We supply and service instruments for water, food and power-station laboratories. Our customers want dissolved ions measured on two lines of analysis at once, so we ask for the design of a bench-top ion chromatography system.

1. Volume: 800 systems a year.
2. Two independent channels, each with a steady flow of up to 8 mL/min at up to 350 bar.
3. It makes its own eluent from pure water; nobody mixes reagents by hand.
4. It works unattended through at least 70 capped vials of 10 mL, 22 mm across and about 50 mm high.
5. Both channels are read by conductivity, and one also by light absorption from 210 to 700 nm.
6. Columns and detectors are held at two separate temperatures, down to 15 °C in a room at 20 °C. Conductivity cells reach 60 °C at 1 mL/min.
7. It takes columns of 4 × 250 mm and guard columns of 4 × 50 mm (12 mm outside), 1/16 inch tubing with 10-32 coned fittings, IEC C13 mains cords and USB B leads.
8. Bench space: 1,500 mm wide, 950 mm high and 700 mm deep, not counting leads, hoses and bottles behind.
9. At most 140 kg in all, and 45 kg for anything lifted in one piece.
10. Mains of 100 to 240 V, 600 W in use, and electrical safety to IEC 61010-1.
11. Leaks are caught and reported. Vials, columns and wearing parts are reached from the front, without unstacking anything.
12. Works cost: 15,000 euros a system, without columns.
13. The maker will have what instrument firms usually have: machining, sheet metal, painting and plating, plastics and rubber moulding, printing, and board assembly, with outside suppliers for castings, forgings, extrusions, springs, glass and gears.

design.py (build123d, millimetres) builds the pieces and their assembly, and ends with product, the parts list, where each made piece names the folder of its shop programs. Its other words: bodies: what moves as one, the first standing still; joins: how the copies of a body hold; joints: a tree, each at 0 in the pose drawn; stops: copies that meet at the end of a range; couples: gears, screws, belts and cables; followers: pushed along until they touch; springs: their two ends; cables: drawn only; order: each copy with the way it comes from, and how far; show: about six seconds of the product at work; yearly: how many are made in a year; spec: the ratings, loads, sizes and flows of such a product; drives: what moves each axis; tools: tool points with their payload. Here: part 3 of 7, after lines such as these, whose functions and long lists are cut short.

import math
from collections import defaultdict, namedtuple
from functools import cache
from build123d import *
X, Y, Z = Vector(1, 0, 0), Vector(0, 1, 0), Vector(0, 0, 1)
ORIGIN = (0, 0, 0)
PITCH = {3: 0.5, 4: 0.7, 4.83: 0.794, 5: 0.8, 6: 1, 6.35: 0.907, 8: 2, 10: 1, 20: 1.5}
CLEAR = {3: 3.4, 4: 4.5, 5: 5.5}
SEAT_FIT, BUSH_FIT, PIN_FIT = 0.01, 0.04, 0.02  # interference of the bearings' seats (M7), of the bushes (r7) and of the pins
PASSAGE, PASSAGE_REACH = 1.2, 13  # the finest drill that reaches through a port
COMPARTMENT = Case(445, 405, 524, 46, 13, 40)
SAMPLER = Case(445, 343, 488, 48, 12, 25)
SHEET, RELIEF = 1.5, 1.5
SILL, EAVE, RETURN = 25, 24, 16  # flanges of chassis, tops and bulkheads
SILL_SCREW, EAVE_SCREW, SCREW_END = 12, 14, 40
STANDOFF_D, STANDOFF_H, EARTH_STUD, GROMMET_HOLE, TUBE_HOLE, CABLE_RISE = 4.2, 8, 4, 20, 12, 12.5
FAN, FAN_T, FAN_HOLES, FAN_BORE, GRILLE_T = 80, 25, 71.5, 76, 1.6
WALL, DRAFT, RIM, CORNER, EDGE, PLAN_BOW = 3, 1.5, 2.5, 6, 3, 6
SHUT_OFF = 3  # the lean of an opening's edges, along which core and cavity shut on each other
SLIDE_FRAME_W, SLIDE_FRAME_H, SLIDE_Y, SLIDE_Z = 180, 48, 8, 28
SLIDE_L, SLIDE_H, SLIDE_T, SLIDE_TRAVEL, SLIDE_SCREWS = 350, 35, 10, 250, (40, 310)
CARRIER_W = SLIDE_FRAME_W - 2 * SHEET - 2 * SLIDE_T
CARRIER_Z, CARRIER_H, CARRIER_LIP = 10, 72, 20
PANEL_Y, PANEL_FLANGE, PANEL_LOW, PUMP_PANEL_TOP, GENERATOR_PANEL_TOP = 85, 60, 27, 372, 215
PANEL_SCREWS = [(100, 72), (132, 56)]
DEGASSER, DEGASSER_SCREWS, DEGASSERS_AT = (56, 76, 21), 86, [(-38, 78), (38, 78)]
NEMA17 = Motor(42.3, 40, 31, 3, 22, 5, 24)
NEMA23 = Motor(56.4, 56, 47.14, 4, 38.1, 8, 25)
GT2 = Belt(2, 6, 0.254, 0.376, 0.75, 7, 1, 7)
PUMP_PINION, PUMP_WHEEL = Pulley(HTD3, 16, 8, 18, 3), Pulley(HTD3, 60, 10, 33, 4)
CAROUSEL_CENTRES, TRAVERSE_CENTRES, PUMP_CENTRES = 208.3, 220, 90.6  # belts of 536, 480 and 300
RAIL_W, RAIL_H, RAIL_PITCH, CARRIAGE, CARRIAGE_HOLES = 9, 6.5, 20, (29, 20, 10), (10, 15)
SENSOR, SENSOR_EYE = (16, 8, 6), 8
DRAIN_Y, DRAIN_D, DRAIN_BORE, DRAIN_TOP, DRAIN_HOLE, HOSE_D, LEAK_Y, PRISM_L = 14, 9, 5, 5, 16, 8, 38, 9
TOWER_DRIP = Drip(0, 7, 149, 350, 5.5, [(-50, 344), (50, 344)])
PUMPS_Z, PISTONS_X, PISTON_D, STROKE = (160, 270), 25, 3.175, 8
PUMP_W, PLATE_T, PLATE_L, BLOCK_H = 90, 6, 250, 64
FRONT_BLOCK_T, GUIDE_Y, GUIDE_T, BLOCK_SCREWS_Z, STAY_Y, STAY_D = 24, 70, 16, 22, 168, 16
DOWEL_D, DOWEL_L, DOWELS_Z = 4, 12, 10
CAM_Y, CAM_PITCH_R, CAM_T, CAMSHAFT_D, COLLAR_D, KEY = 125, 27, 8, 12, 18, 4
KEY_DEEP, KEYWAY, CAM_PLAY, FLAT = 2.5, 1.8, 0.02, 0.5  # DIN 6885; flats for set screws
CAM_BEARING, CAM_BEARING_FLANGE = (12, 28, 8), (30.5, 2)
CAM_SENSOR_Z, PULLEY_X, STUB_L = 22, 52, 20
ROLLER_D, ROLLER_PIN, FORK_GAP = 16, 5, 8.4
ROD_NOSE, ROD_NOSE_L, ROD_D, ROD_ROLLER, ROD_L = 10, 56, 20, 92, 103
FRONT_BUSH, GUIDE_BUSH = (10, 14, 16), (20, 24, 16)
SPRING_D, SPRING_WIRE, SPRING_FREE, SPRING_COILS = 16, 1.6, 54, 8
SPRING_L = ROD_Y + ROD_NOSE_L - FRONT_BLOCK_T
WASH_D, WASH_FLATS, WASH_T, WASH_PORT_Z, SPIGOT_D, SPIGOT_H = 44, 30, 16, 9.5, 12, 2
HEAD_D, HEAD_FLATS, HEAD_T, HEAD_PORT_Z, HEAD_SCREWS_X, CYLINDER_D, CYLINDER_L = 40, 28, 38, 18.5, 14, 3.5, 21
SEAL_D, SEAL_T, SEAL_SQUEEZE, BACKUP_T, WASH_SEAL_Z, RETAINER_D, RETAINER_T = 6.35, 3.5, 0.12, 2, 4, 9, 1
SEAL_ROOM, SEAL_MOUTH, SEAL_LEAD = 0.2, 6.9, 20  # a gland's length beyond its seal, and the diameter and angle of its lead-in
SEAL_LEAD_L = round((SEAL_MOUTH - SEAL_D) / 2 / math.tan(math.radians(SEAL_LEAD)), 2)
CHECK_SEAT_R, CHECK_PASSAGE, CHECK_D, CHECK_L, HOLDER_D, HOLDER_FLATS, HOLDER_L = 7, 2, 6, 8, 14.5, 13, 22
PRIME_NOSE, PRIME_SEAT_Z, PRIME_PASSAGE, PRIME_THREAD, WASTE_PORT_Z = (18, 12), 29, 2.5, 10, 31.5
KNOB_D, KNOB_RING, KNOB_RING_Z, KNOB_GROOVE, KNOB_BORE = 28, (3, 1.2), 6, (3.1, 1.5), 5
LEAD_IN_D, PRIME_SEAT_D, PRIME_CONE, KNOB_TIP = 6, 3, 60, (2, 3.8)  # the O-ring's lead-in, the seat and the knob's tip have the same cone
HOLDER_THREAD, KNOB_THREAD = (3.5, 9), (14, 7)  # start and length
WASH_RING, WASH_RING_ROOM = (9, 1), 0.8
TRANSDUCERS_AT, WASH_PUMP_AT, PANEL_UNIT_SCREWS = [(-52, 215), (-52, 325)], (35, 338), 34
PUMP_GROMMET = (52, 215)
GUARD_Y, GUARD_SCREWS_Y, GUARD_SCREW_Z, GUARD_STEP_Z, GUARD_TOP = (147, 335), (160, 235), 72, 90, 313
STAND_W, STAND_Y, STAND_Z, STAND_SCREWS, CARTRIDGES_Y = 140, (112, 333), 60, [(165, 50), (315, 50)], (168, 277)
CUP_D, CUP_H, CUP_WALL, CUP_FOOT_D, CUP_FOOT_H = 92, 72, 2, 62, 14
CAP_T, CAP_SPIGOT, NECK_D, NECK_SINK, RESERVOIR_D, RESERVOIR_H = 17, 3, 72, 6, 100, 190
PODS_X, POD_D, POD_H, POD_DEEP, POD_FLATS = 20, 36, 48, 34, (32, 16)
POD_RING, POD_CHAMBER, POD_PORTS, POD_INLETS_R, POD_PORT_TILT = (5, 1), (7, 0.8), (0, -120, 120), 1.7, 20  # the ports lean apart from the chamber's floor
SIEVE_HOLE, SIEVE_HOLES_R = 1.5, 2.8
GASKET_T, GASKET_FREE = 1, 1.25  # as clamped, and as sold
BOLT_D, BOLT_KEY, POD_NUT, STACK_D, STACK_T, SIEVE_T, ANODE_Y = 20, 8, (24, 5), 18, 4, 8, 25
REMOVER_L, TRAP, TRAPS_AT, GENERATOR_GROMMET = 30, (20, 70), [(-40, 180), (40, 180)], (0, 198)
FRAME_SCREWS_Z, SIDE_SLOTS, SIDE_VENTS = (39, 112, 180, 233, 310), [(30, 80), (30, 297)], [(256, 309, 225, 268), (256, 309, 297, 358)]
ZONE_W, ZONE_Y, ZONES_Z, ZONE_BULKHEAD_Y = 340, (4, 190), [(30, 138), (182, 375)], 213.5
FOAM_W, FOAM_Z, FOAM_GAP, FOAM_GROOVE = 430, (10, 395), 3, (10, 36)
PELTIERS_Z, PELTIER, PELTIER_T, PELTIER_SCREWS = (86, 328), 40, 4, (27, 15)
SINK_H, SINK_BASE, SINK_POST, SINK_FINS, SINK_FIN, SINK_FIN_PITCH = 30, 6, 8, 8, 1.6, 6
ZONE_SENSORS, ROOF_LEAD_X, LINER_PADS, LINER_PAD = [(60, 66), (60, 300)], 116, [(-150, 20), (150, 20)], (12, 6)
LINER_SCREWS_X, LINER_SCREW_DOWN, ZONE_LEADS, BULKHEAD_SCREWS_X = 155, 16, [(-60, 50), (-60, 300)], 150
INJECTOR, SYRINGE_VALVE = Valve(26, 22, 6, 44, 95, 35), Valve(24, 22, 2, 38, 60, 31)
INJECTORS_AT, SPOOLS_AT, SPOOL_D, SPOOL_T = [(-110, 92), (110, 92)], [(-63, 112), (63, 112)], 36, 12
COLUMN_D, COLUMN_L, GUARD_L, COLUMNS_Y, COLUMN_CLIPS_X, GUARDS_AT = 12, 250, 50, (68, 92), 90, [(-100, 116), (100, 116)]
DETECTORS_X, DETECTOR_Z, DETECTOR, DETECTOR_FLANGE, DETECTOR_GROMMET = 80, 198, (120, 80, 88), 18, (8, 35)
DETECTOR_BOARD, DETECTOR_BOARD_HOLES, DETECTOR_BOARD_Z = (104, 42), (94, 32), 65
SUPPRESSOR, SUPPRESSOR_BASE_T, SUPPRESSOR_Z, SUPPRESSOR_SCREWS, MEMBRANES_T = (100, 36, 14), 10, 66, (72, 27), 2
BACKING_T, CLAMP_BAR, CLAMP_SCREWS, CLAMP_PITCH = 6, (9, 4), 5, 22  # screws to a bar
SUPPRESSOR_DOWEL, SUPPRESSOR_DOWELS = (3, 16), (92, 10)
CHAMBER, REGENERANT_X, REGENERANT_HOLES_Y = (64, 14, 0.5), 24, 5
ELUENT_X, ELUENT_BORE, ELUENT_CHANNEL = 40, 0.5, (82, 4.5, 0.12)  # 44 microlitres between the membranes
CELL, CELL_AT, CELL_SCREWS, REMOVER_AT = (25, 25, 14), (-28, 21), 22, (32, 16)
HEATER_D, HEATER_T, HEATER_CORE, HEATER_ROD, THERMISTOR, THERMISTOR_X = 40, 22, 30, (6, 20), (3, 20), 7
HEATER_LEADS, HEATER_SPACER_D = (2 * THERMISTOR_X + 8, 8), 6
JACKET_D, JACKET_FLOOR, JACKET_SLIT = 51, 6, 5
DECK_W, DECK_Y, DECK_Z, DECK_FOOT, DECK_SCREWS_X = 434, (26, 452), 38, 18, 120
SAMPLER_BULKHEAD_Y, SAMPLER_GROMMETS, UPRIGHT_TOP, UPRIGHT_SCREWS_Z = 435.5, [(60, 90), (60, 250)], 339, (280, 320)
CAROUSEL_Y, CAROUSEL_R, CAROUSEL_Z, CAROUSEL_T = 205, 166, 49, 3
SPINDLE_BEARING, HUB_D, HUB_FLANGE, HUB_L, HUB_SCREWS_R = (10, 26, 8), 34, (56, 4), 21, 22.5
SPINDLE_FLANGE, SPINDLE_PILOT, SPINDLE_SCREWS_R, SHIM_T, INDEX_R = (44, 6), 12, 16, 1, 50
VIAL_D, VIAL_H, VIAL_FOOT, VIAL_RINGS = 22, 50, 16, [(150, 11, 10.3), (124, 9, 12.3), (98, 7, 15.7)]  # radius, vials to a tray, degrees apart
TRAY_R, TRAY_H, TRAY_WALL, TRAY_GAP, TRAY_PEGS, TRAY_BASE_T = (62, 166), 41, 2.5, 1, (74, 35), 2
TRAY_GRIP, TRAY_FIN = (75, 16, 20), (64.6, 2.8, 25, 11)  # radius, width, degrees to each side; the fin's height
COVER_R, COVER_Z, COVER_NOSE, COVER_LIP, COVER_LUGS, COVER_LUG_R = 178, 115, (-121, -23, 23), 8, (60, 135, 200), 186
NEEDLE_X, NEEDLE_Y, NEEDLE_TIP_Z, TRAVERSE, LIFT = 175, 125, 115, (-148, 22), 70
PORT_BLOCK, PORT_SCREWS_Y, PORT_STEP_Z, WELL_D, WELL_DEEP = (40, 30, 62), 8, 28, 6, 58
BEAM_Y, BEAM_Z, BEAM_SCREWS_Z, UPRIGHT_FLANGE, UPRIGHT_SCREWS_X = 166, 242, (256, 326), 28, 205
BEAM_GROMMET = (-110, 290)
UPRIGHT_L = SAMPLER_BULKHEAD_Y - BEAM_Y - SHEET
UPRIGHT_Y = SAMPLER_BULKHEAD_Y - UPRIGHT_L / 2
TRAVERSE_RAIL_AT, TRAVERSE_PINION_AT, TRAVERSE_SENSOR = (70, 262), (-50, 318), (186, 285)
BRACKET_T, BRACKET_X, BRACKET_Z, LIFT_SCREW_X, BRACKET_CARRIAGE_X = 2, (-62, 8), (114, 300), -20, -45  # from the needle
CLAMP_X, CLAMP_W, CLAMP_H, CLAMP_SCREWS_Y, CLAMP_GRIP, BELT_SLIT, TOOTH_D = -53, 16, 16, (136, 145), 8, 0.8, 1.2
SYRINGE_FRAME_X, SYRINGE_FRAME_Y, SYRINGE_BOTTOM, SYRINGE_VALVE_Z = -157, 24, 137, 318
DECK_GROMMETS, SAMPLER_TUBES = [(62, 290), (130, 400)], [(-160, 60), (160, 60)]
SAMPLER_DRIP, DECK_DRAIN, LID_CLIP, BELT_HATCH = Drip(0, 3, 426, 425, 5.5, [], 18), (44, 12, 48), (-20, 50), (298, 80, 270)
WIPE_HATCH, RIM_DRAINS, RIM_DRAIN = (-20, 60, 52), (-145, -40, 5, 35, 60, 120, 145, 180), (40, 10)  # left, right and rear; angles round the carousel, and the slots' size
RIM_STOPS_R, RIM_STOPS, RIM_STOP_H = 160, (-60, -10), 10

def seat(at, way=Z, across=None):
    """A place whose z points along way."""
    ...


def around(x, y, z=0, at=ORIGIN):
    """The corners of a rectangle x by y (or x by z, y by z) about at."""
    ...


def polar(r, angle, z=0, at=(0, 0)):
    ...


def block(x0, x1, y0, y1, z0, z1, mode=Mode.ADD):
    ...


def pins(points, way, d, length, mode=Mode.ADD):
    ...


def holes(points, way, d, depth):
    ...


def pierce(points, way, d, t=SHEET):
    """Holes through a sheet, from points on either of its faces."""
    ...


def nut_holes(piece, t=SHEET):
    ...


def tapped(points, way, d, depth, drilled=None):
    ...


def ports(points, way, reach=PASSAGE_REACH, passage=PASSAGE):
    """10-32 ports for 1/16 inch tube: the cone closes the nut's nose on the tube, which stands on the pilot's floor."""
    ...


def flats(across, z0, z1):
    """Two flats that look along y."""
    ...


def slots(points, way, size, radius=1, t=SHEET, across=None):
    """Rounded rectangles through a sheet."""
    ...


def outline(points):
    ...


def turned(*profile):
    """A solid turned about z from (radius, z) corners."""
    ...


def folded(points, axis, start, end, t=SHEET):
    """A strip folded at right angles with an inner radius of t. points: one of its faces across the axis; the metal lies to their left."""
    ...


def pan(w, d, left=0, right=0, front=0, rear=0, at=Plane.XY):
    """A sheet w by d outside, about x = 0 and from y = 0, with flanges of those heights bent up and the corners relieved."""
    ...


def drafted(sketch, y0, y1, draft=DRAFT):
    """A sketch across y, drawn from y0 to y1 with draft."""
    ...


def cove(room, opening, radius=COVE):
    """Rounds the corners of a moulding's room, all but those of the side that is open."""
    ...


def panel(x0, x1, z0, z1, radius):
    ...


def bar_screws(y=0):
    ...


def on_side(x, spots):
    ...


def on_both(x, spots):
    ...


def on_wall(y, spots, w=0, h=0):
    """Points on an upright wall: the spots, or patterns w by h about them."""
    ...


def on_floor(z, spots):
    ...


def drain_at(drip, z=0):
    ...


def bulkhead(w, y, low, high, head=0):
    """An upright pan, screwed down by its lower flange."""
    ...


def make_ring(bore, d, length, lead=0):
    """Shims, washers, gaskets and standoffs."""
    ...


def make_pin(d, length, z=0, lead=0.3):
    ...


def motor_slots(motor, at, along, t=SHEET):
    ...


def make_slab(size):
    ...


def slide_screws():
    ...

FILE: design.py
def make_carrier():
    with BuildPart() as carrier:
        add(pan(CARRIER_W, SLIDE_L + 4, CARRIER_H, CARRIER_H, CARRIER_LIP, 0, Plane.XY.offset(CARRIER_Z).shift_origin((0, SLIDE_Y - 4, CARRIER_Z))))
        pierce(on_both(CARRIER_W / 2, slide_screws() + PANEL_SCREWS + STAND_SCREWS), X, CLEAR[3])
        pierce([drain_at(TOWER_DRIP, CARRIER_Z)], Z, DRAIN_D + 1)
        nut_holes("Carrier")
    return carrier.part


def degasser_screws(y):
    return on_wall(y, DEGASSERS_AT, 0, DEGASSER_SCREWS)


def carrier_panel(top):
    half = CARRIER_W / 2 - SHEET
    return folded([(-half, PANEL_Y + PANEL_FLANGE), (-half, PANEL_Y - SHEET), (half, PANEL_Y - SHEET), (half, PANEL_Y + PANEL_FLANGE)], "z", PANEL_LOW, top)


def make_pump_panel():
    pistons = [(x, z) for z in PUMPS_Z for x in (-PISTONS_X, PISTONS_X)]
    with BuildPart() as sheet:
        add(carrier_panel(PUMP_PANEL_TOP))
        pierce(on_wall(PANEL_Y, pistons), Y, FRONT_BUSH[1] + 1)
        pierce(on_wall(PANEL_Y, pistons, 2 * HEAD_SCREWS_X) + on_wall(PANEL_Y, [(0, z) for z in PUMPS_Z], 0, 2 * BLOCK_SCREWS_Z), Y, CLEAR[4])
        pierce(on_wall(PANEL_Y, [*TRANSDUCERS_AT, WASH_PUMP_AT]), Y, 21)
        nut_holes("Pump panel")
        pierce(on_wall(PANEL_Y, [PUMP_GROMMET]), Y, GROMMET_HOLE)
    return sheet.part


def make_generator_panel():
    with BuildPart() as sheet:
        add(carrier_panel(GENERATOR_PANEL_TOP))
        nut_holes("Generator panel")
        pierce(on_wall(PANEL_Y, [GENERATOR_GROMMET]), Y, GROMMET_HOLE)
    return sheet.part


def guard_screws(z=GUARD_SCREW_Z):
    return [(y, z) for y in GUARD_SCREWS_Y]


def lip_screws():
    return guard_screws(GUARD_TOP + RETURN - 6)


def wall_screws():
    """Into the left plates, whose holes for a sensor are free."""
    return [(PANEL_Y + CAM_Y - SENSOR_EYE, z + s * CAM_SENSOR_Z) for z in PUMPS_Z for s in (-1, 1)]


def make_drive_wall():
    """Carries the rear of both drives, and shuts them in on the left and above."""
    side, plate = CARRIER_W / 2, -PUMP_W / 2 - PLATE_T
    at_drives = lambda spots: [(plate, PANEL_Y + y, z + rise) for z in PUMPS_Z for y, rise in spots]
    with BuildPart() as wall:
        add(folded([(-side, GUARD_SCREW_Z - SILL_SCREW), (-side, GUARD_STEP_Z), (plate, GUARD_STEP_Z), (plate, GUARD_TOP - SHEET), (side, GUARD_TOP - SHEET), (side, GUARD_TOP + RETURN)], "y", *GUARD_Y))
        block(plate + 12, side - 8, PANEL_Y + 7, GUARD_Y[0], GUARD_TOP - SHEET, GUARD_TOP)
        pierce(on_side(-side, guard_screws()) + on_side(plate, wall_screws()), X, CLEAR[3])
        pierce(at_drives([*plate_screws()[2:], (STAY_Y, 0)]), X, 11)  # round the screws' heads
        pierce(at_drives([(CAM_Y, 0)]), X, 22)
        nut_holes("Drive wall")
    return wall.part


def make_belt_guard():
    side = CARRIER_W / 2
    with BuildPart() as guard:
        block(side, side + SHEET, *GUARD_Y, GUARD_SCREW_Z - SILL_SCREW, GUARD_TOP + RETURN)
        fillet(guard.edges().filter_by(Axis.X), 4)
        pierce(on_side(side, guard_screws() + lip_screws()), X, CLEAR[3])
    return guard.part


def hat(y0, y1, low, high, foot):
    return [(y0 - foot, low), (y0 + SHEET, low), (y0 + SHEET, high - SHEET), (y1 - SHEET, high - SHEET), (y1 - SHEET, low), (y1 + foot, low)]


def stand_holes():
    return around(STAND_W - 36, 0, at=(0, sum(STAND_Y) / 2, STAND_Z))


def make_cartridge_stand():
    """A shelf between the carrier's sides, clear of the leak tray."""
    half, front = CARRIER_W / 2 - SHEET, PANEL_Y + PANEL_FLANGE + 2
    with BuildPart() as stand:
        add(folded([(half, STAND_Z - SILL), (half, STAND_Z), (-half, STAND_Z), (-half, STAND_Z - SILL)], "y", front, STAND_Y[1]))
        block(-STAND_W / 2, STAND_W / 2, STAND_Y[0], front, STAND_Z - SHEET, STAND_Z)
        pierce([(0, y, STAND_Z) for y in CARTRIDGES_Y], Z, CUP_FOOT_D + 0.6)
        pierce(stand_holes(), Z, GROMMET_HOLE)
        nut_holes("Cartridge stand")
    return stand.part


# ---------------------------------------------------------------- pumps

def plate_screws():
    return [(y, s * BLOCK_SCREWS_Z) for y in (FRONT_BLOCK_T / 2, GUIDE_Y + GUIDE_T / 2) for s in (-1, 1)]


def plate_dowels():
    return [(y, math.copysign(DOWELS_Z, z)) for y, z in plate_screws()]


def make_side_plate():
    """Lies in its own x (rearward) and y (up); the same piece serves both sides, and the motor is screwed to the right one."""
    with BuildPart() as plate:
        with BuildSketch():
            RectangleRounded(PLATE_L, BLOCK_H, 3, align=(Align.MIN, Align.CENTER))
        extrude(amount=PLATE_T)
        holes([(CAM_Y, 0, 0)], Z, CAM_BEARING[1] - SEAT_FIT, PLATE_T)
        motor_slots(NEMA23, Pos(CAM_Y + PUMP_CENTRES, 0, 0), X, PLATE_T)
        holes(on_floor(0, plate_screws()), Z, CLEAR[4], PLATE_T)
        holes(on_floor(0, plate_dowels()), Z, DOWEL_D - PIN_FIT, PLATE_T)
        holes([(STAY_Y, 0, 0)], Z, CLEAR[5], PLATE_T)
        holes(around(0, 2 * CAM_SENSOR_Z, at=(CAM_Y - SENSOR_EYE, 0, 0)), Z, 3, PLATE_T)
    return plate.part


def cross_piece(thick, bush):
    """Lies with its bores along z, its front face on z = 0."""
    with BuildPart() as piece:
        block(-PUMP_W / 2, PUMP_W / 2, -BLOCK_H / 2, BLOCK_H / 2, 0, thick)
        for x in (-PISTONS_X, PISTONS_X):
            with Locations((x, 0, thick)):
                CounterSinkHole(bush[1] / 2, bush[1] / 2 + 0.4, counter_sink_angle=90)
        for s in (-1, 1):
            tapped(around(0, 2 * BLOCK_SCREWS_Z, at=(s * PUMP_W / 2, 0, thick / 2)), -s * X, 4, 10)
            dowels = around(0, 2 * DOWELS_Z, at=(s * PUMP_W / 2, 0, thick / 2))
            holes(dowels, -s * X, DOWEL_D + PIN_FIT, DOWEL_L - PLATE_T + 1)
            holes(dowels, -s * X, DOWEL_D - 0.2, DOWEL_L - PLATE_T + 2.5)
    return piece.part


def make_front_block():
    with BuildPart() as piece:
        add(cross_piece(FRONT_BLOCK_T, FRONT_BUSH))
        tapped([(x + s * HEAD_SCREWS_X, 0, 0) for x in (-PISTONS_X, PISTONS_X) for s in (-1, 1)] + around(0, 2 * BLOCK_SCREWS_Z), Z, 4, 11)
    return piece.part


def make_guide_block():
    return cross_piece(GUIDE_T, GUIDE_BUSH)


def make_stay():
    with BuildPart() as stay:
        add(make_pin(STAY_D, PUMP_W, lead=0.5))
        tapped([ORIGIN], Z, 5, 12)
        tapped([(0, 0, PUMP_W)], -Z, 5, 12)
    return stay.part


def make_camshaft():
    collar, journal, r, end = PISTONS_X - CAM_T / 2, PUMP_W / 2 + PLATE_T, CAMSHAFT_D / 2, PULLEY_X + STUB_L
    stub = PUMP_WHEEL.bore / 2 - 0.01
    with BuildPart() as shaft:
        turned((0, -journal), (r - 0.5, -journal), (r, 0.5 - journal), (r, -collar), (COLLAR_D / 2, -collar), (COLLAR_D / 2, collar), (r, collar), (r, PULLEY_X - 0.5), (r - 0.5, PULLEY_X), (stub, PULLEY_X), (stub, end - 0.5), (stub - 0.5, end), (0, end))
        with BuildSketch(Plane.YZ.offset(r - KEY_DEEP)):
            with Locations((0, -PISTONS_X), (0, PISTONS_X)):
                SlotOverall(CAM_T, KEY, rotation=90)
        extrude(amount=KEY, mode=Mode.SUBTRACT)
        block(PUMP_WHEEL.bore / 2 - FLAT, r, -r, r, PULLEY_X + 1, end, Mode.SUBTRACT)  # flat for the set screw
    return shaft.part


def cam_lift(primary, turn):
    """A piston's advance from mid stroke. The primary delivers for half a turn; the secondary takes up its surplus, so that the sum is an even flow."""
    a = math.radians((turn + 90) % 360)
    delivered = STROKE / math.pi * (a - math.sin(2 * a) / 2)
    if primary:
        return min(delivered, 2 * STROKE - delivered) - STROKE / 2
    return STROKE * a / (2 * math.pi) - min(delivered, STROKE) + STROKE / 4


def make_cam(primary):
    """the track is finished on the mill before it is hardened"""
    centre = lambda turn: Vector(polar(CAM_PITCH_R + cam_lift(primary, -turn), turn))
    with BuildPart() as cam:
        with BuildSketch():
            with BuildLine():
                Spline(*[centre(a) + Z.cross(centre(a + 0.1) - centre(a - 0.1)).normalized() * ROLLER_D / 2 for a in range(0, 360, 5)], periodic=True)
            make_face()
        extrude(amount=CAM_T, dir=Z)
        holes([ORIGIN], Z, CAMSHAFT_D + CAM_PLAY, CAM_T)
        block(0, CAMSHAFT_D / 2 + KEYWAY, -KEY / 2, KEY / 2, 0, CAM_T, Mode.SUBTRACT)
    return cam.part


def make_cam_spacer():
    return make_ring(CAMSHAFT_D + 0.1, 16, PUMP_W / 2 - CAM_BEARING_FLANGE[1] - PISTONS_X - CAM_T / 2, 0.3)


def make_push_rod():
    nose, r = ROD_NOSE / 2 - 0.02, ROD_D / 2 - 0.025
    with BuildPart() as rod:
        turned((0, 0), (nose - 0.5, 0), (nose, 0.5), (nose, ROD_NOSE_L), (r - 0.5, ROD_NOSE_L), (r, ROD_NOSE_L + 0.5), (r, ROD_L - 0.5), (r - 0.5, ROD_L), (0, ROD_L))
        tapped([ORIGIN], Z, 4, 9)
        block(-FORK_GAP / 2, FORK_GAP / 2, -r, r, ROD_ROLLER - ROLLER_D / 2 - 1, ROD_L, Mode.SUBTRACT)  # its cheeks straddle the cam
        holes([(-r, 0, ROD_ROLLER)], X, ROLLER_PIN - PIN_FIT, ROD_D)
    return rod.part


def make_return_spring():
    return make_ring(SPRING_D - 2 * SPRING_WIRE, SPRING_D, SPRING_L)


def seal_mouth(z):
    """The cone that leads a seal's lip into its gland."""
    return (SEAL_D / 2, z + SEAL_LEAD_L), (SEAL_MOUTH / 2, z)


def make_wash_housing():
    r, pilot, spigot, step = WASH_D / 2, FRONT_BUSH[1] / 2 - 0.025, SPIGOT_D / 2 - 0.025, WASH_T + SPIGOT_H - WASH_RING_ROOM
    gland = WASH_SEAL_Z + SEAL_T + SEAL_ROOM
    with BuildPart() as housing:
        turned((RETAINER_D / 2, -3), (pilot - 0.3, -3), (pilot, -2.7), (pilot, 0), (r - 0.5, 0), (r, 0.5), (r, WASH_T - 0.5), (r - 0.5, WASH_T), (spigot, WASH_T), (spigot, step - 0.2), (spigot - 0.2, step), (WASH_RING[0] / 2, step), (WASH_RING[0] / 2, WASH_T + SPIGOT_H),
               (1.7, WASH_T + SPIGOT_H), (1.7, 12), (2.5, 12), (2.5, gland), (SEAL_D / 2, gland), *seal_mouth(WASH_SEAL_Z), (RETAINER_D / 2, WASH_SEAL_Z))
        holes(around(2 * HEAD_SCREWS_X, 0), Z, CLEAR[4], WASH_T)
        flats(WASH_FLATS, 0, WASH_T)
        for s in (-1, 1):
            ports([(0, s * WASH_FLATS / 2, WASH_PORT_Z)], -s * Y)
    return housing.part


def head_body():
    r, pocket = HEAD_D / 2, SPIGOT_H + BACKUP_T + SEAL_T + SEAL_ROOM
    with BuildPart() as head:
        turned((SPIGOT_D / 2, 0), (r - 0.5, 0), (r, 0.5), (r, HEAD_T - 1), (r - 1, HEAD_T), (0, HEAD_T), (0, CYLINDER_L), (CYLINDER_D / 2, CYLINDER_L), (CYLINDER_D / 2, pocket), (SEAL_D / 2, pocket), *seal_mouth(SPIGOT_H), (SPIGOT_D / 2, SPIGOT_H))
        holes(around(2 * HEAD_SCREWS_X, 0), Z, CLEAR[4], HEAD_T)
    return head.part


def make_primary_head():
    r = HEAD_D / 2
    with BuildPart() as head:
        add(head_body())
        for s in (-1, 1):
            tapped([(0, s * r, HEAD_PORT_Z)], -s * Y, 10, 10, r - CHECK_SEAT_R)
            holes([(0, s * r, HEAD_PORT_Z)], -s * Y, CHECK_PASSAGE, r - 0.5)
    return head.part


def prime_cone(wide, narrow):
    """The length of the priming valve's cone between two diameters."""
    return (wide - narrow) / 2 / math.tan(math.radians(PRIME_CONE / 2))


def make_secondary_head():
    """The priming valve lies in its nose, with a narrow coned seat and a waste port below. The knob's O-ring clears the thread, and a cone leads it into its bore."""
    r, top, deep = PRIME_NOSE[0] / 2, HEAD_T + PRIME_NOSE[1], KNOB_THREAD[1] + 1.5
    mouth = top - deep - 3 * PITCH[PRIME_THREAD]
    with BuildPart() as head:
        add(head_body())
        turned((0, HEAD_T), (r, HEAD_T), (r, top - 0.5), (r - 0.5, top), (0, top))
        flats(HEAD_FLATS, 0, HEAD_T)
        for s in (-1, 1):
            ports([(0, s * HEAD_FLATS / 2, HEAD_PORT_Z)], -s * Y)
        ports([(0, -HEAD_FLATS / 2, WASTE_PORT_Z)], Y)
        tapped([(0, 0, top)], -Z, PRIME_THREAD, deep)
        for z, wide, narrow in ((mouth, LEAD_IN_D, KNOB_BORE), (PRIME_SEAT_Z, PRIME_SEAT_D, PRIME_PASSAGE)):
            with Locations((0, 0, z)):
                Cone(narrow / 2, wide / 2, prime_cone(wide, narrow), align=(Align.CENTER, Align.CENTER, Align.MAX), mode=Mode.SUBTRACT)
        holes([(0, 0, top)], -Z, KNOB_BORE, top - PRIME_SEAT_Z)
        holes([(0, 0, top)], -Z, PRIME_PASSAGE, top - CYLINDER_L)
    return head.part


def make_check_holder():
    """z runs outward from the cartridge's seat in the head. It is tightened to 2 N m."""
    r, start, end = HOLDER_D / 2, HOLDER_THREAD[0], sum(HOLDER_THREAD)
    with BuildPart() as holder:
        turned((CHECK_D / 2, 0.5), (4.3, 0.5), (4.3, start), (5, start + 0.7), (5, end), (4.3, end), (4.3, end + 2.5), (r - 0.5, end + 2.5), (r, end + 3), (r, HOLDER_L - 0.5), (r - 0.5, HOLDER_L), (0, HOLDER_L), (0, CHECK_L), (CHECK_D / 2, CHECK_L))
        ports([(0, 0, HOLDER_L)], -Z, HOLDER_L)
        with BuildSketch():
            RegularPolygon(HOLDER_FLATS / 2, 6, major_radius=False)
        extrude(amount=HOLDER_L, mode=Mode.INTERSECT)
    return holder.part


def make_priming_knob():
    """Its coned tip shuts the head's passage against 350 bar with 0.5 N m; opened by a turn, it lets the liquid out through the waste port, and an O-ring seals its stem."""
    r, start, end, screw = KNOB_D / 2, KNOB_THREAD[0], sum(KNOB_THREAD), PRIME_THREAD / 2
    stem, root = KNOB_BORE / 2 - 0.15, screw - 0.7
    floor, low, high = KNOB_GROOVE[0] / 2, KNOB_RING_Z - KNOB_GROOVE[1] / 2, KNOB_RING_Z + KNOB_GROOVE[1] / 2
    groove = [(stem, low), (floor, low), (floor, high), (stem, high)]
    point, neck = [(d / 2, prime_cone(d, PRIME_SEAT_D)) for d in KNOB_TIP]
    with BuildPart() as knob:
        turned((0, point[1]), point, neck, (neck[0], 3.5), (stem, 4), *groove, (stem, start), (root, start), (screw, start + screw - root), (screw, end), (root, end), (root, end + 2), (r - 0.5, end + 2), (r, end + 2.5), (r, end + 9.5), (r - 0.5, end + 10), (0, end + 10))
    return knob.part


# ---------------------------------------------------------------- eluent cartridges

@cache
def cup_body(inset):
    r, foot, lean = CUP_D / 2 - inset, CUP_FOOT_D / 2 - inset, math.tan(math.radians(1))
    top, bottom = CUP_H + bool(inset), -CUP_FOOT_H - bool(inset)
    with BuildPart() as body:
        turned((0, bottom), (foot + lean * bottom, bottom), (foot, inset), (r - lean * CUP_H, inset), (r, top), (0, top))
    return body.part


def make_cartridge_cup():
    with BuildPart() as cup:
        add(cup_body(0))
        add(cup_body(CUP_WALL), mode=Mode.SUBTRACT)
    return cup.part


def make_cartridge_cap():
    r, spigot, top = CUP_D / 2, CUP_D / 2 - CUP_WALL - 0.2, CAP_SPIGOT + CAP_T
    with BuildPart() as cap:
        turned((0, 0), (spigot - 0.5, 0), (spigot, 0.5), (spigot, CAP_SPIGOT), (r, CAP_SPIGOT), (r, top - 1), (r - 1, top), (NECK_D / 2 + 0.05, top), (NECK_D / 2 + 0.05, top - NECK_SINK), (0, top - NECK_SINK))
        holes(around(2 * PODS_X, 0), Z, BOLT_D + 0.5, top)
        holes([(0, ANODE_Y, 0)], Z, 3, top)
    return cap.part


def pod_ports():
    """The mouths for the cathode's rod and for the two tubes, looking outward."""
    inlet = Location((POD_INLETS_R, 0, POD_H - POD_DEEP - POD_CHAMBER[1]), (0, 180 - POD_PORT_TILT, 0))
    return [Rot(0, 0, a) * inlet * Pos(0, 0, PASSAGE_REACH - 0.5) for a in POD_PORTS]


def make_pod():
    """Its nose is a flat cone, square to the ports. The pressure has only the small chamber to lift the membranes by, and the ledge round it bears their clamp."""
    r, ledge, mouth, slope = POD_D / 2, POD_H - POD_DEEP, pod_ports()[0].position, math.tan(math.radians(POD_PORT_TILT))
    with BuildPart() as pod:
        turned((0, 0), (mouth.X - mouth.Z / slope, 0), (r, mouth.Z + (r - mouth.X) * slope), (r, POD_H - 0.5), (r - 0.5, POD_H), (0, POD_H))
        tapped([(0, 0, POD_H)], -Z, BOLT_D, 26, POD_DEEP)
        holes([(0, 0, ledge)], -Z, *POD_CHAMBER)  # with the cathode's mesh, and an O-ring round its rim
        for at in pod_ports():
            ports([at.position], -at.z_axis.direction)
        flats(POD_FLATS[0], 0, POD_FLATS[1])
    return pod.part


def make_sieve():
    with BuildPart() as sieve:
        add(make_pin(STACK_D, SIEVE_T))
        holes([ORIGIN, *[polar(SIEVE_HOLES_R, a) for a in range(0, 360, 60)]], Z, SIEVE_HOLE, SIEVE_T)
    return sieve.part


def bolt_length():
    return POD_DEEP - STACK_T - SIEVE_T + GASKET_T + CAP_SPIGOT + CAP_T - NECK_SINK + POD_NUT[1] + 2


def make_compression_bolt():
    """It has no head, and bears on the sieve alone: 9 N m clamp the membranes with 3 kN, against 1.35 kN of lift at 350 bar. That is 14 MPa on the ledge and 15 in the bolt,
    and the stack, pressed by 0.4, springs back further than they creep. A nut then draws the pod up to the cap."""
    long, r, bore = bolt_length(), BOLT_D / 2, BOLT_KEY / 2 + 0.15
    with BuildPart() as bolt:
        turned((bore, 0), (r - 1.1, 0), (r, 1.1), (r, long - 1.1), (r - 1.1, long), (bore, long))
        with BuildSketch():
            RegularPolygon(BOLT_KEY / 2 + 0.05, 6, major_radius=False)
        extrude(amount=long, mode=Mode.SUBTRACT)
    return bolt.part


# ---------------------------------------------------------------- thermal zones

def peltier_screws(z, y):
    a, b = PELTIER_SCREWS
    return [(s * a, y, z + s * b) for s in (-1, 1)]

def liner_screws(k, y):
    return on_wall(y, [(0, ZONES_Z[k][1] - LINER_SCREW_DOWN)], 2 * LINER_SCREWS_X)


def column_clips():
    return [(s * COLUMN_CLIPS_X, y) for y in COLUMNS_Y for s in (-1, 1)]


def detector_screws(x, y):
    return on_wall(y, [(x, DETECTOR_Z + DETECTOR[2] / 2)], DETECTOR[0] + 2 * DETECTOR_FLANGE - 14)


def liner(k):
    (low, high), (front, back) = ZONES_Z[k], ZONE_Y
    with BuildPart() as sheet:
        add(pan(ZONE_W, high - low, back - front, back - front, back - front, 0, Plane((0, back, low), x_dir=X, z_dir=-Y)))
        pierce(peltier_screws(PELTIERS_Z[k], back) + liner_screws(k, back), Y, CLEAR[3])
        pierce(on_wall(back, [ZONE_LEADS[k]]), Y, GROMMET_HOLE)
        slots(on_both(ZONE_W / 2, [(front, SIDE_SLOTS[k][1])]), X, (2 * (FOAM_GROOVE[1] - front), FOAM_GROOVE[0]), 3)
        slots([(0, front, low)], Z, (2 * (FOAM_GROOVE[1] - front), 2 * FOAM_GROOVE[0]), 3, across=Y)  # for the tray's drain, and for tubing
    return sheet.part


def make_lower_liner():
    with BuildPart() as sheet:
        add(liner(0))
        pierce(on_wall(ZONE_Y[1], INJECTORS_AT), Y, INJECTOR.head + 0.4)
        pierce(on_wall(ZONE_Y[1], INJECTORS_AT, INJECTOR.screws), Y, CLEAR[3])
        nut_holes("Lower liner")
    return sheet.part


def make_upper_liner():
    with BuildPart() as sheet:
        add(liner(1))
        nut_holes("Upper liner")
    return sheet.part


def zone_room(k):
    """The room in the foam for a liner, drafted from the front."""
    (low, high), back = ZONES_Z[k], ZONE_Y[1] + FOAM_GAP
    grow = FOAM_GAP + back * math.tan(math.radians(1))
    return drafted(panel(-ZONE_W / 2 - grow, ZONE_W / 2 + grow, low - grow, high + grow, 8), 0, back, 1)


def insulation_body():
    return drafted(panel(-FOAM_W / 2, FOAM_W / 2, *FOAM_Z, 8), SHEET, ZONE_BULKHEAD_Y, 1)


def foam_ways():
    """Grooves in the foam's front: two for tubing, out to both sides, and the drains' way down."""
    (wide, deep), half = FOAM_GROOVE, FOAM_W / 2 + 2
    floors = [panel(-half, half, z - wide / 2, z + wide / 2, 1.5) for _, z in SIDE_SLOTS] + [panel(-wide, wide, FOAM_Z[0] - 2, ZONES_Z[1][0], 1.5)]
    return [drafted(floor, deep, 0, -SHUT_OFF) for floor in floors]


def make_insulation():
    back = ZONE_Y[1]
    windows = [(0, z, 2 * PELTIER_SCREWS[0] + 8, PELTIER + 4) for z in PELTIERS_Z] + [(x, z, INJECTOR.side + 4, INJECTOR.side + 4) for x, z in INJECTORS_AT]
    windows += [(x, z, 26, 26) for x, z in ZONE_LEADS] + [(x, z, 9, 9) for k in (0, 1) for x, _, z in liner_screws(k, 0)]
    with BuildPart() as foam:
        add(insulation_body())
        for k in (0, 1):
            add(zone_room(k), mode=Mode.SUBTRACT)
        for x, z, w, h in windows:
            add(drafted(panel(x - w / 2, x + w / 2, z - h / 2, z + h / 2, 3), back, ZONE_BULKHEAD_Y + 1, 1), mode=Mode.SUBTRACT)
        for x, _, z in bar_screws():
            add(drafted(panel(x - 7, x + 7, z - 7, z + 7, 3), 0, 7, 1), mode=Mode.SUBTRACT)
        add(foam_ways(), mode=Mode.SUBTRACT)
    return foam.part


def make_zone_bulkhead():
    y = ZONE_BULKHEAD_Y
    with BuildPart() as sheet:
        add(bulkhead(COMPARTMENT.w - 4 * SHEET - 1, y, SHEET, COMPARTMENT.h - SHEET, RETURN))
        slots(on_wall(y, [(0, z) for z in PELTIERS_Z]), Y, (PELTIER + 4, PELTIER + 4))
        slots(on_wall(y, [(FAN / 2, z) for z in PELTIERS_Z]), Y, (FAN / 2 + 2, 6), 3)  # for their leads
        slots(on_wall(y, INJECTORS_AT), Y, (INJECTOR.side + 4, INJECTOR.side + 4), 2)
        pierce([p for z in PELTIERS_Z for p in peltier_screws(z, y)], Y, CLEAR[3])
        nut_holes("Zone bulkhead")
        pierce(on_wall(y, ZONE_LEADS), Y, GROMMET_HOLE)
        slots([(ROOF_LEAD_X, y, COMPARTMENT.h)], Y, (10, 26), 3, RETURN)
    return sheet.part


def sink_section():
    half = FAN / 2
    with BuildSketch() as section:
        Rectangle(FAN, SINK_BASE, align=(Align.CENTER, Align.MIN))
        with Locations((SINK_POST / 2 - half, 0), (half - SINK_POST / 2, 0)):
            Rectangle(SINK_POST, SINK_H, align=(Align.CENTER, Align.MIN))
        with GridLocations(SINK_FIN_PITCH, 0, SINK_FINS, 1):
            Rectangle(SINK_FIN, SINK_H, align=(Align.CENTER, Align.MIN))
    return section.sketch


def make_heat_sink():
    """An extrusion along y with its base on z = 0. Back to back, the plain holes of one meet the threads of the other."""
    a, b = PELTIER_SCREWS
    with BuildPart() as sink:
        extrude(Plane.XZ * sink_section(), amount=FAN / 2, both=True)
        holes([(s * a, s * b, 0) for s in (-1, 1)], Z, CLEAR[3], SINK_BASE)
        holes([(s * a, -s * b, 0) for s in (-1, 1)], Z, 3, SINK_BASE)
        tapped(around(FAN_HOLES, FAN_HOLES, at=(0, 0, SINK_H))[::3], -Z, 4, 12)
    return sink.part


def make_cold_block():
    return make_slab((PELTIER, PELTIER, ZONE_BULKHEAD_Y + SHEET - PELTIER_T - ZONE_Y[1]))


def make_tube_spool():
    r = SPOOL_D / 2
    with BuildPart() as spool:
        turned((CLEAR[3] / 2, 0), (r, 0), (r, 2), (r - 5, 2), (r - 5, SPOOL_T - 2), (r, SPOOL_T - 2), (r, SPOOL_T), (CLEAR[3] / 2, SPOOL_T))
    return spool.part


def detector_board_screws(y):
    return on_wall(y, [(0, DETECTOR_BOARD_Z)], *DETECTOR_BOARD_HOLES)


def make_detector_housing():
    """A hat that stands on the liner's panel at y = 0."""
    w, deep, high = DETECTOR
    with BuildPart() as housing:
        add(folded([(x, -y) for x, y in hat(-w / 2, w / 2, 0, deep, DETECTOR_FLANGE)][::-1], "z", 0, high))
        pierce(on_wall(0, [(0, high / 2)], w + 2 * DETECTOR_FLANGE - 14), Y, CLEAR[3])
        nut_holes("Detector housing")
        pierce(detector_board_screws(-deep), Y, STANDOFF_D)
        pierce(on_wall(-deep, [DETECTOR_GROMMET]), Y, TUBE_HOLE)
        slots(on_wall(-deep, [CELL_AT]), Y, HEATER_LEADS, HEATER_LEADS[1] / 2)  # for the leads of heater and thermistor
    return housing.part


def suppressor_clamps(z=0):
    return [p for k in range(CLAMP_SCREWS) for p in around(0, SUPPRESSOR_SCREWS[1], at=((k - (CLAMP_SCREWS - 1) / 2) * CLAMP_PITCH, 0, z))]


def suppressor_dowels(z=0, flipped=False):
    """They stand across the corners, so that the membrane pack goes on only with its feed holes up."""
    corners = around(*SUPPRESSOR_DOWELS, at=(0, 0, z))
    return corners[1:3] if flipped else corners[::3]


def make_suppressor_plate():
    """The clamp's ten screws end in it, with 0.3 N m each, so that the suppressor is built, tested and changed as a unit. Four others pass through to mount it."""
    with BuildPart() as plate:
        with BuildSketch():
            RectangleRounded(*SUPPRESSOR[:2], 2)
        extrude(amount=BACKING_T)
        holes(suppressor_clamps(), Z, 3, BACKING_T)
        holes(around(*SUPPRESSOR_SCREWS), Z, CLEAR[3], BACKING_T)
    return plate.part


def make_clamp_bar():
    """It spreads the screws' force along one edge of the suppressor."""
    wide, thick = CLAMP_BAR
    with BuildPart() as bar:
        with BuildSketch():
            RectangleRounded(SUPPRESSOR[0], wide, 2)
        extrude(amount=thick)
        holes([(x, 0, 0) for x, y, _ in around(*SUPPRESSOR_SCREWS) + suppressor_clamps() if y > 0], Z, CLEAR[3], thick)
    return bar.part


def suppressor_half(thick):
    """Its regenerant chamber looks up at the membranes."""
    with BuildPart() as half:
        add(make_slab((*SUPPRESSOR[:2], thick)))
        with BuildSketch(Plane.XY.offset(thick)):
            SlotOverall(*CHAMBER[:2])
        extrude(amount=-CHAMBER[2], mode=Mode.SUBTRACT)
        holes(around(*SUPPRESSOR_SCREWS) + suppressor_clamps(), Z, CLEAR[3], thick)
    return half.part


def make_suppressor_base():
    with BuildPart() as half:
        add(suppressor_half(SUPPRESSOR_BASE_T))
        holes(suppressor_dowels(), Z, SUPPRESSOR_DOWEL[0] - PIN_FIT, SUPPRESSOR_BASE_T)
    return half.part


def make_suppressor_block():
    """The eluent's ports lie beyond the chamber's ends, over the feed holes of the membrane pack."""
    thick = SUPPRESSOR[2]
    with BuildPart() as half:
        add(suppressor_half(thick))
        ports(around(2 * ELUENT_X, 0), Z, thick, ELUENT_BORE)
        ports(around(2 * REGENERANT_X, 0), Z, thick)
        holes(suppressor_dowels(flipped=True), Z, SUPPRESSOR_DOWEL[0] + PIN_FIT, thick)
    return half.part


def cell_port(way):
    return seat(way * CELL[0] / 2 + Z * CELL[2] / 2, way)


def cell_screws(z=0):
    return [polar(CELL_SCREWS / 2, a, z) for a in (45, 225)]


def make_cell():
    """A cross of four ports: the tubes end 3 apart along x, and the electrodes face each other across the 3.4 microlitres between them."""
    with BuildPart() as cell:
        add(make_slab(CELL))
        holes(cell_screws(), Z, CLEAR[3], CELL[2])
        for way in (X, -X, Y, -Y):
            ports([cell_port(way).position], -way)
    return cell.part


def make_cell_heater():
    """It holds the cell at its set point, and the inlet tube is wound on it."""
    r, core = HEATER_D / 2, HEATER_CORE / 2
    with BuildPart() as spool:
        turned((0, 0), (r, 0), (r, 2), (core, 2), (core, HEATER_T - 2), (r, HEATER_T - 2), (r, HEATER_T), (0, HEATER_T))
        holes(around(0, CELL_SCREWS), Z, CLEAR[3], HEATER_T)
        holes([ORIGIN], Z, HEATER_ROD[0] + 0.1, HEATER_T)
        holes([(THERMISTOR_X, 0, 0)], Z, THERMISTOR[0] + 0.1, HEATER_T)
    return spool.part


def jacket_room():
    with BuildPart() as room:
        with BuildSketch(Plane.XY.offset(JACKET_FLOOR)):
            Circle(HEATER_D / 2 + 0.1)
        extrude(amount=HEATER_T, taper=-1)
    return room.part


def make_heater_jacket():
    """A foam cup round the spool, which stands clear of the housing on two nylon spacers. With 1 mL/min of eluent they lose 0.14 W/K, so 8 W lift the cell by 57 K."""
    with BuildPart() as jacket:
        with BuildSketch():
            Circle(JACKET_D / 2)
        extrude(amount=JACKET_FLOOR + HEATER_T, taper=1)
        add(jacket_room(), mode=Mode.SUBTRACT)
        with BuildSketch(Plane.XY.offset(JACKET_FLOOR)):
            with Locations((HEATER_D / 2, 0)):
                Rectangle(JACKET_D / 2, JACKET_SLIT)  # for the tube
        extrude(amount=HEATER_T, taper=-1, mode=Mode.SUBTRACT)
        with BuildSketch():
            SlotOverall(*HEATER_LEADS)
            with Locations(*around(0, CELL_SCREWS)):
                Circle(HEATER_SPACER_D / 2)
        extrude(amount=JACKET_FLOOR, taper=-1, mode=Mode.SUBTRACT)
    return jacket.part


# ---------------------------------------------------------------- autosampler

def carousel_motor_seat():
    return seat((0, CAROUSEL_Y + CAROUSEL_CENTRES, DECK_Z), -Z, -Y)


def hub_screws(z, at=(0, 0)):
    return [polar(HUB_SCREWS_R, a, z, at) for a in range(30, 360, 120)]


def spindle_screws(z, at=(0, 0)):
    return [polar(SPINDLE_SCREWS_R, a, z, at) for a in range(0, 360, 120)]


def cover_screws(z, at=(0, 0)):
    return [polar(COVER_LUG_R, a, z, at) for a in COVER_LUGS]


def rim_stops(z):
    """A hand that leans on the carousel presses its rim onto these."""
    return [polar(RIM_STOPS_R, a, z, (0, CAROUSEL_Y)) for a in RIM_STOPS]


def port_block_at():
    return NEEDLE_X + TRAVERSE[1] / 2, NEEDLE_Y, DECK_Z


def upright_feet(z):
    return around(2 * UPRIGHT_SCREWS_X, UPRIGHT_L - 2 * SILL, at=(0, UPRIGHT_Y, z))


def make_deck():
    """Spills drop through slots under the carousel's rim. The leak sensor and the drain lie open in a notch at the front, and are wiped dry through the window."""
    middle, (left, right, rear) = (0, CAROUSEL_Y), WIPE_HATCH
    with BuildPart() as deck:
        add(folded(hat(*DECK_Y, SHEET + SAMPLER_DRIP.h, DECK_Z, DECK_FOOT)[:4] + [(DECK_Y[1] - SHEET, 2 * SHEET), (DECK_Y[1] - DECK_FOOT, 2 * SHEET)], "x", -DECK_W / 2, DECK_W / 2))
        pierce([(*middle, DECK_Z)], Z, HUB_D + 0.3)
        motor_slots(NEMA17, carousel_motor_seat(), Y)
        pierce(on_floor(DECK_Z, DECK_GROMMETS), Z, GROMMET_HOLE)
        pierce(on_floor(DECK_Z, SAMPLER_TUBES), Z, TUBE_HOLE)
        pierce(hub_screws(DECK_Z, middle) + around(0, 2 * PORT_SCREWS_Y, at=port_block_at()) + rim_stops(DECK_Z), Z, CLEAR[3])
        slots(around(0, DECK_DRAIN[2], at=port_block_at()), Z, DECK_DRAIN[:2], 4)  # leaks fall through to the tray
        for a in RIM_DRAINS:
            slots([polar(CAROUSEL_R, a, DECK_Z, middle)], Z, RIM_DRAIN, RIM_DRAIN[1] / 2, across=polar(1, a + 90))
        slots([((left + right) / 2, 0, DECK_Z)], Z, (right - left, 2 * rear), 6, DECK_Z)
        nut_holes("Deck")
    return deck.part


def make_bearing_housing():
    r, bore, (flange, thick), wide = HUB_D / 2, (SPINDLE_BEARING[1] - SEAT_FIT) / 2, HUB_FLANGE, SPINDLE_BEARING[2]
    shoulder = SPINDLE_BEARING[1] / 2 - 2
    with BuildPart() as housing:
        turned((bore + 0.4, 0), (r - 0.5, 0), (r, 0.5), (r, HUB_L - thick), (flange / 2, HUB_L - thick), (flange / 2, HUB_L - 0.5), (flange / 2 - 0.5, HUB_L), (bore + 0.4, HUB_L), (bore, HUB_L - 0.4),
               (bore, HUB_L - wide), (shoulder, HUB_L - wide), (shoulder, wide), (bore, wide), (bore, 0.4))
        holes(hub_screws(HUB_L), -Z, 3, thick)
    return housing.part


def wheel_foot():
    """The height of the carousel pulley's hub end."""
    return DECK_Z + HUB_FLANGE[1] - HUB_L - SHIM_T - (GT2.hub + GT2.face + 2 * GT2.flange)


def make_spindle():
    """z is the height above the sampler's floor."""
    r, (flange, thick), low, shoulder = SPINDLE_BEARING[0] / 2, SPINDLE_FLANGE, wheel_foot(), DECK_Z + HUB_FLANGE[1]
    pilot, top = SPINDLE_PILOT / 2 - 0.1, CAROUSEL_Z + CAROUSEL_T
    with BuildPart() as spindle:
        turned((0, low), (r - 0.5, low), (r, low + 0.5), (r, shoulder), (r + 2, shoulder), (r + 2, CAROUSEL_Z - thick), (flange / 2, CAROUSEL_Z - thick), (flange / 2, CAROUSEL_Z), (pilot, CAROUSEL_Z), (pilot, top - 0.5), (pilot - 0.5, top), (0, top))
        holes(spindle_screws(CAROUSEL_Z), -Z, 3, thick)
        block(r - FLAT, r + 1, -r, r, low, low + GT2.hub, Mode.SUBTRACT)
    return spindle.part


def tray_vials(turn=0, z=0):
    return [polar(r, turn + (k - (count - 1) / 2) * apart, z) for r, count, apart in VIAL_RINGS for k in range(count)]


def tray_pegs(turn=0, z=0):
    return [polar(TRAY_PEGS[0], turn + s * TRAY_PEGS[1], z) for s in (-1, 1)]


def tray_turns():
    """The first tray's middle outer vial stands on the needle's line."""
    first = -math.degrees(math.asin((CAROUSEL_Y - NEEDLE_Y) / VIAL_RINGS[0][0]))
    return [first + 120 * k for k in range(3)]


def make_carousel_plate():
    with BuildPart() as plate:
        with BuildSketch():
            Circle(CAROUSEL_R)
            for points, d in (([ORIGIN], SPINDLE_PILOT), (spindle_screws(0), CLEAR[3]), ([(0, INDEX_R)], 5), ([p for a in tray_turns() for p in tray_pegs(a)], 3.8)):
                with Locations(*points):
                    Circle(d / 2, mode=Mode.SUBTRACT)
        extrude(amount=CAROUSEL_T)
    return plate.part


@cache
def tray_body(inset):
    with BuildPart() as body:
        with BuildSketch(Plane.XY.offset(-bool(inset))) as sector:
            Circle(TRAY_R[1] - inset)
            Circle(TRAY_R[0] + inset, mode=Mode.SUBTRACT)
            apex = ((TRAY_GAP + inset) / math.sin(math.radians(60)), 0)
            add(outline([apex, polar(400, -60, 0, apex)[:2], polar(400, 60, 0, apex)[:2]]), mode=Mode.INTERSECT)
            fillet(sector.vertices(), 5 - inset)
        extrude(amount=TRAY_H - inset + bool(inset), taper=1)
    return body.part


def arc_slot(r, wide, turn):
    with BuildSketch() as slot:
        SlotArc(CenterArc((0, 0), r, -turn, 2 * turn, mode=Mode.PRIVATE), wide)
    return slot.sketch


def make_tray():
    """It is lifted by a fin on its inner rim."""
    with BuildPart() as tray:
        add(tray_body(0))
        add(tray_body(TRAY_WALL), mode=Mode.SUBTRACT)
        with Locations(*tray_pegs()):
            Cone(2.1, 2.5, TRAY_H - 1, align=(Align.CENTER, Align.CENTER, Align.MIN))
        pins(tray_pegs(), -Z, 3, TRAY_BASE_T + CAROUSEL_T - 0.5)
        holes(tray_vials(0, TRAY_H), -Z, VIAL_D + 0.6, TRAY_WALL)
        extrude(Pos(0, 0, TRAY_H) * arc_slot(*TRAY_GRIP), amount=TRAY_WALL, dir=-Z, mode=Mode.SUBTRACT)
        extrude(Pos(0, 0, TRAY_H) * arc_slot(*TRAY_FIN[:3]), amount=TRAY_FIN[3], dir=Z, taper=1)
    return tray.part


def make_tray_base():
    """The tray's floor: the vials stand on it, with their feet in its holes."""
    with BuildPart() as base:
        extrude(tray_body(0).faces().sort_by(Axis.Z)[0], amount=TRAY_BASE_T, dir=Z)
        holes(tray_vials(), Z, VIAL_FOOT, TRAY_BASE_T)
        holes(tray_pegs(), Z, 3.4, TRAY_BASE_T)
    return base.part


@cache
def cover_body(inset):
    """The carousel's cover about the spindle, from the deck up, before its loading sector is opened."""
    left, right, front = COVER_NOSE
    with BuildPart() as body:
        with BuildSketch(Plane.XY.offset(-bool(inset))) as plan:
            Circle(COVER_R - inset)
            add(panel(left + inset, right + 30, front - CAROUSEL_Y + inset, 0, 10 - inset))
        extrude(amount=COVER_Z - DECK_Z - inset + bool(inset), taper=2)
    return body.part


def cover_opening(grow):
    edge, far = COVER_NOSE[1] - grow, COVER_R + 40
    rise = 8 + grow / math.cos(math.radians(30))
    with BuildSketch() as opening:
        add(outline([(edge, -far), (far, -far), (far, rise + far * math.tan(math.radians(30))), (edge, rise + edge * math.tan(math.radians(30)))]))
        fillet(opening.vertices().sort_by_distance(ORIGIN)[0], 12 + grow)
    return opening.sketch


def cover_mouth():
    high = COVER_Z - DECK_Z
    with BuildPart() as mouth:
        extrude(Pos(0, 0, high + 1) * cover_opening(0), amount=high + 1, dir=-Z, taper=SHUT_OFF)
    return mouth.part


def make_carousel_cover():
    high = COVER_Z - DECK_Z
    with BuildPart() as lip:
        extrude(Pos(0, 0, high - COVER_LIP) * cover_opening(WALL - 0.5), amount=COVER_LIP)
    with BuildPart() as room:
        add(cover_body(WALL))
        add(lip.part, mode=Mode.SUBTRACT)
        cove(room, -Z)
    with BuildPart() as cover:
        add(cover_body(0))
        for a in COVER_LUGS:
            with BuildSketch():
                with Locations(Location(polar(COVER_LUG_R - 6, a), a)):
                    SlotOverall(24, 12)
            extrude(amount=WALL)
        add(room.part, mode=Mode.SUBTRACT)
        holes(cover_screws(0), Z, CLEAR[3], WALL)
        add(cover_mouth(), mode=Mode.SUBTRACT)
    return cover.part


def port_block_ports():
    (_, deep, high), x = PORT_BLOCK, TRAVERSE[1] / 2
    return [(-x, -deep / 2, high - WELL_DEEP + 4), (x, -PASSAGE_REACH, high - PASSAGE_REACH)]


def make_port_block():
    """The wash well lies at -x, the injection port at +x."""
    (w, deep, high), x = PORT_BLOCK, TRAVERSE[1] / 2
    with BuildPart() as ports_block:
        add(make_slab(PORT_BLOCK))
        holes([(-x, 0, high)], -Z, WELL_D, WELL_DEEP)
        block(-w, w, -deep, -PASSAGE_REACH, PORT_STEP_Z, high, Mode.SUBTRACT)
        ports([(x, 0, high)], -Z)
        ports(port_block_ports(), Y)
        tapped(around(0, 2 * PORT_SCREWS_Y), Z, 3, 9)
    return ports_block.part


def make_upright():
    """The right one as it stands; the left one is the same piece turned round."""
    x = SAMPLER.w / 2 - SHEET
    with BuildPart() as upright:
        add(pan(UPRIGHT_L, UPRIGHT_TOP - DECK_Z, UPRIGHT_FLANGE, UPRIGHT_FLANGE, UPRIGHT_FLANGE, 0, Plane((x, UPRIGHT_Y, DECK_Z), x_dir=-Y, z_dir=-X)))
        pierce(upright_feet(DECK_Z)[2:], Z, CLEAR[3])
        nut_holes("Upright")
    return upright.part


def beam_screws(y=BEAM_Y):
    return [(s * UPRIGHT_SCREWS_X, y, z) for s in (-1, 1) for z in BEAM_SCREWS_Z]


def traverse_rail_seat():
    return seat((TRAVERSE_RAIL_AT[0], BEAM_Y, TRAVERSE_RAIL_AT[1]), -Y)


def traverse_motor_seat():
    return seat((TRAVERSE_PINION_AT[0], BEAM_Y + SHEET, TRAVERSE_PINION_AT[1]), -Y, Z)


def idler_at():
    return TRAVERSE_PINION_AT[0] + TRAVERSE_CENTRES, BEAM_Y, TRAVERSE_PINION_AT[1]


def syringe_frame_screws(y):
    return [(SYRINGE_FRAME_X - 14, y, z) for z in BEAM_SCREWS_Z]


def make_beam():
    half, inside = DECK_W / 2, SAMPLER.w / 2 - UPRIGHT_FLANGE - 3 * SHEET
    with BuildPart() as beam:
        add(folded([(BEAM_Y, UPRIGHT_TOP), (BEAM_Y, BEAM_Z), (BEAM_Y + SILL, BEAM_Z)], "x", -inside, inside))
        block(-half, half, BEAM_Y, BEAM_Y + SHEET, BEAM_Z + 3 * SHEET, UPRIGHT_TOP)
        pierce(beam_screws(), Y, CLEAR[3])
        motor_slots(NEMA17, traverse_motor_seat(), X)
        nut_holes("Beam")
        pierce(on_wall(BEAM_Y, [BEAM_GROMMET]), Y, GROMMET_HOLE)
    return beam.part


# The needle carriage: x counts from the needle, y and z are the sampler's

def bracket_y():
    """The front face of the bracket's web."""
    return BEAM_Y - CARRIAGE[2] - BRACKET_T


def traverse_carriage_seat():
    return seat((BRACKET_CARRIAGE_X, BEAM_Y, TRAVERSE_RAIL_AT[1]), -Y)


def lift_seat(z):
    return seat((LIFT_SCREW_X, bracket_y(), z), -Y, Z)


def lift_motor_seat():
    return seat((LIFT_SCREW_X, NEEDLE_Y, BRACKET_Z[1]), -Z, Y)


def clamp_screws(z):
    return [(CLAMP_X, y, z) for y in CLAMP_SCREWS_Y]
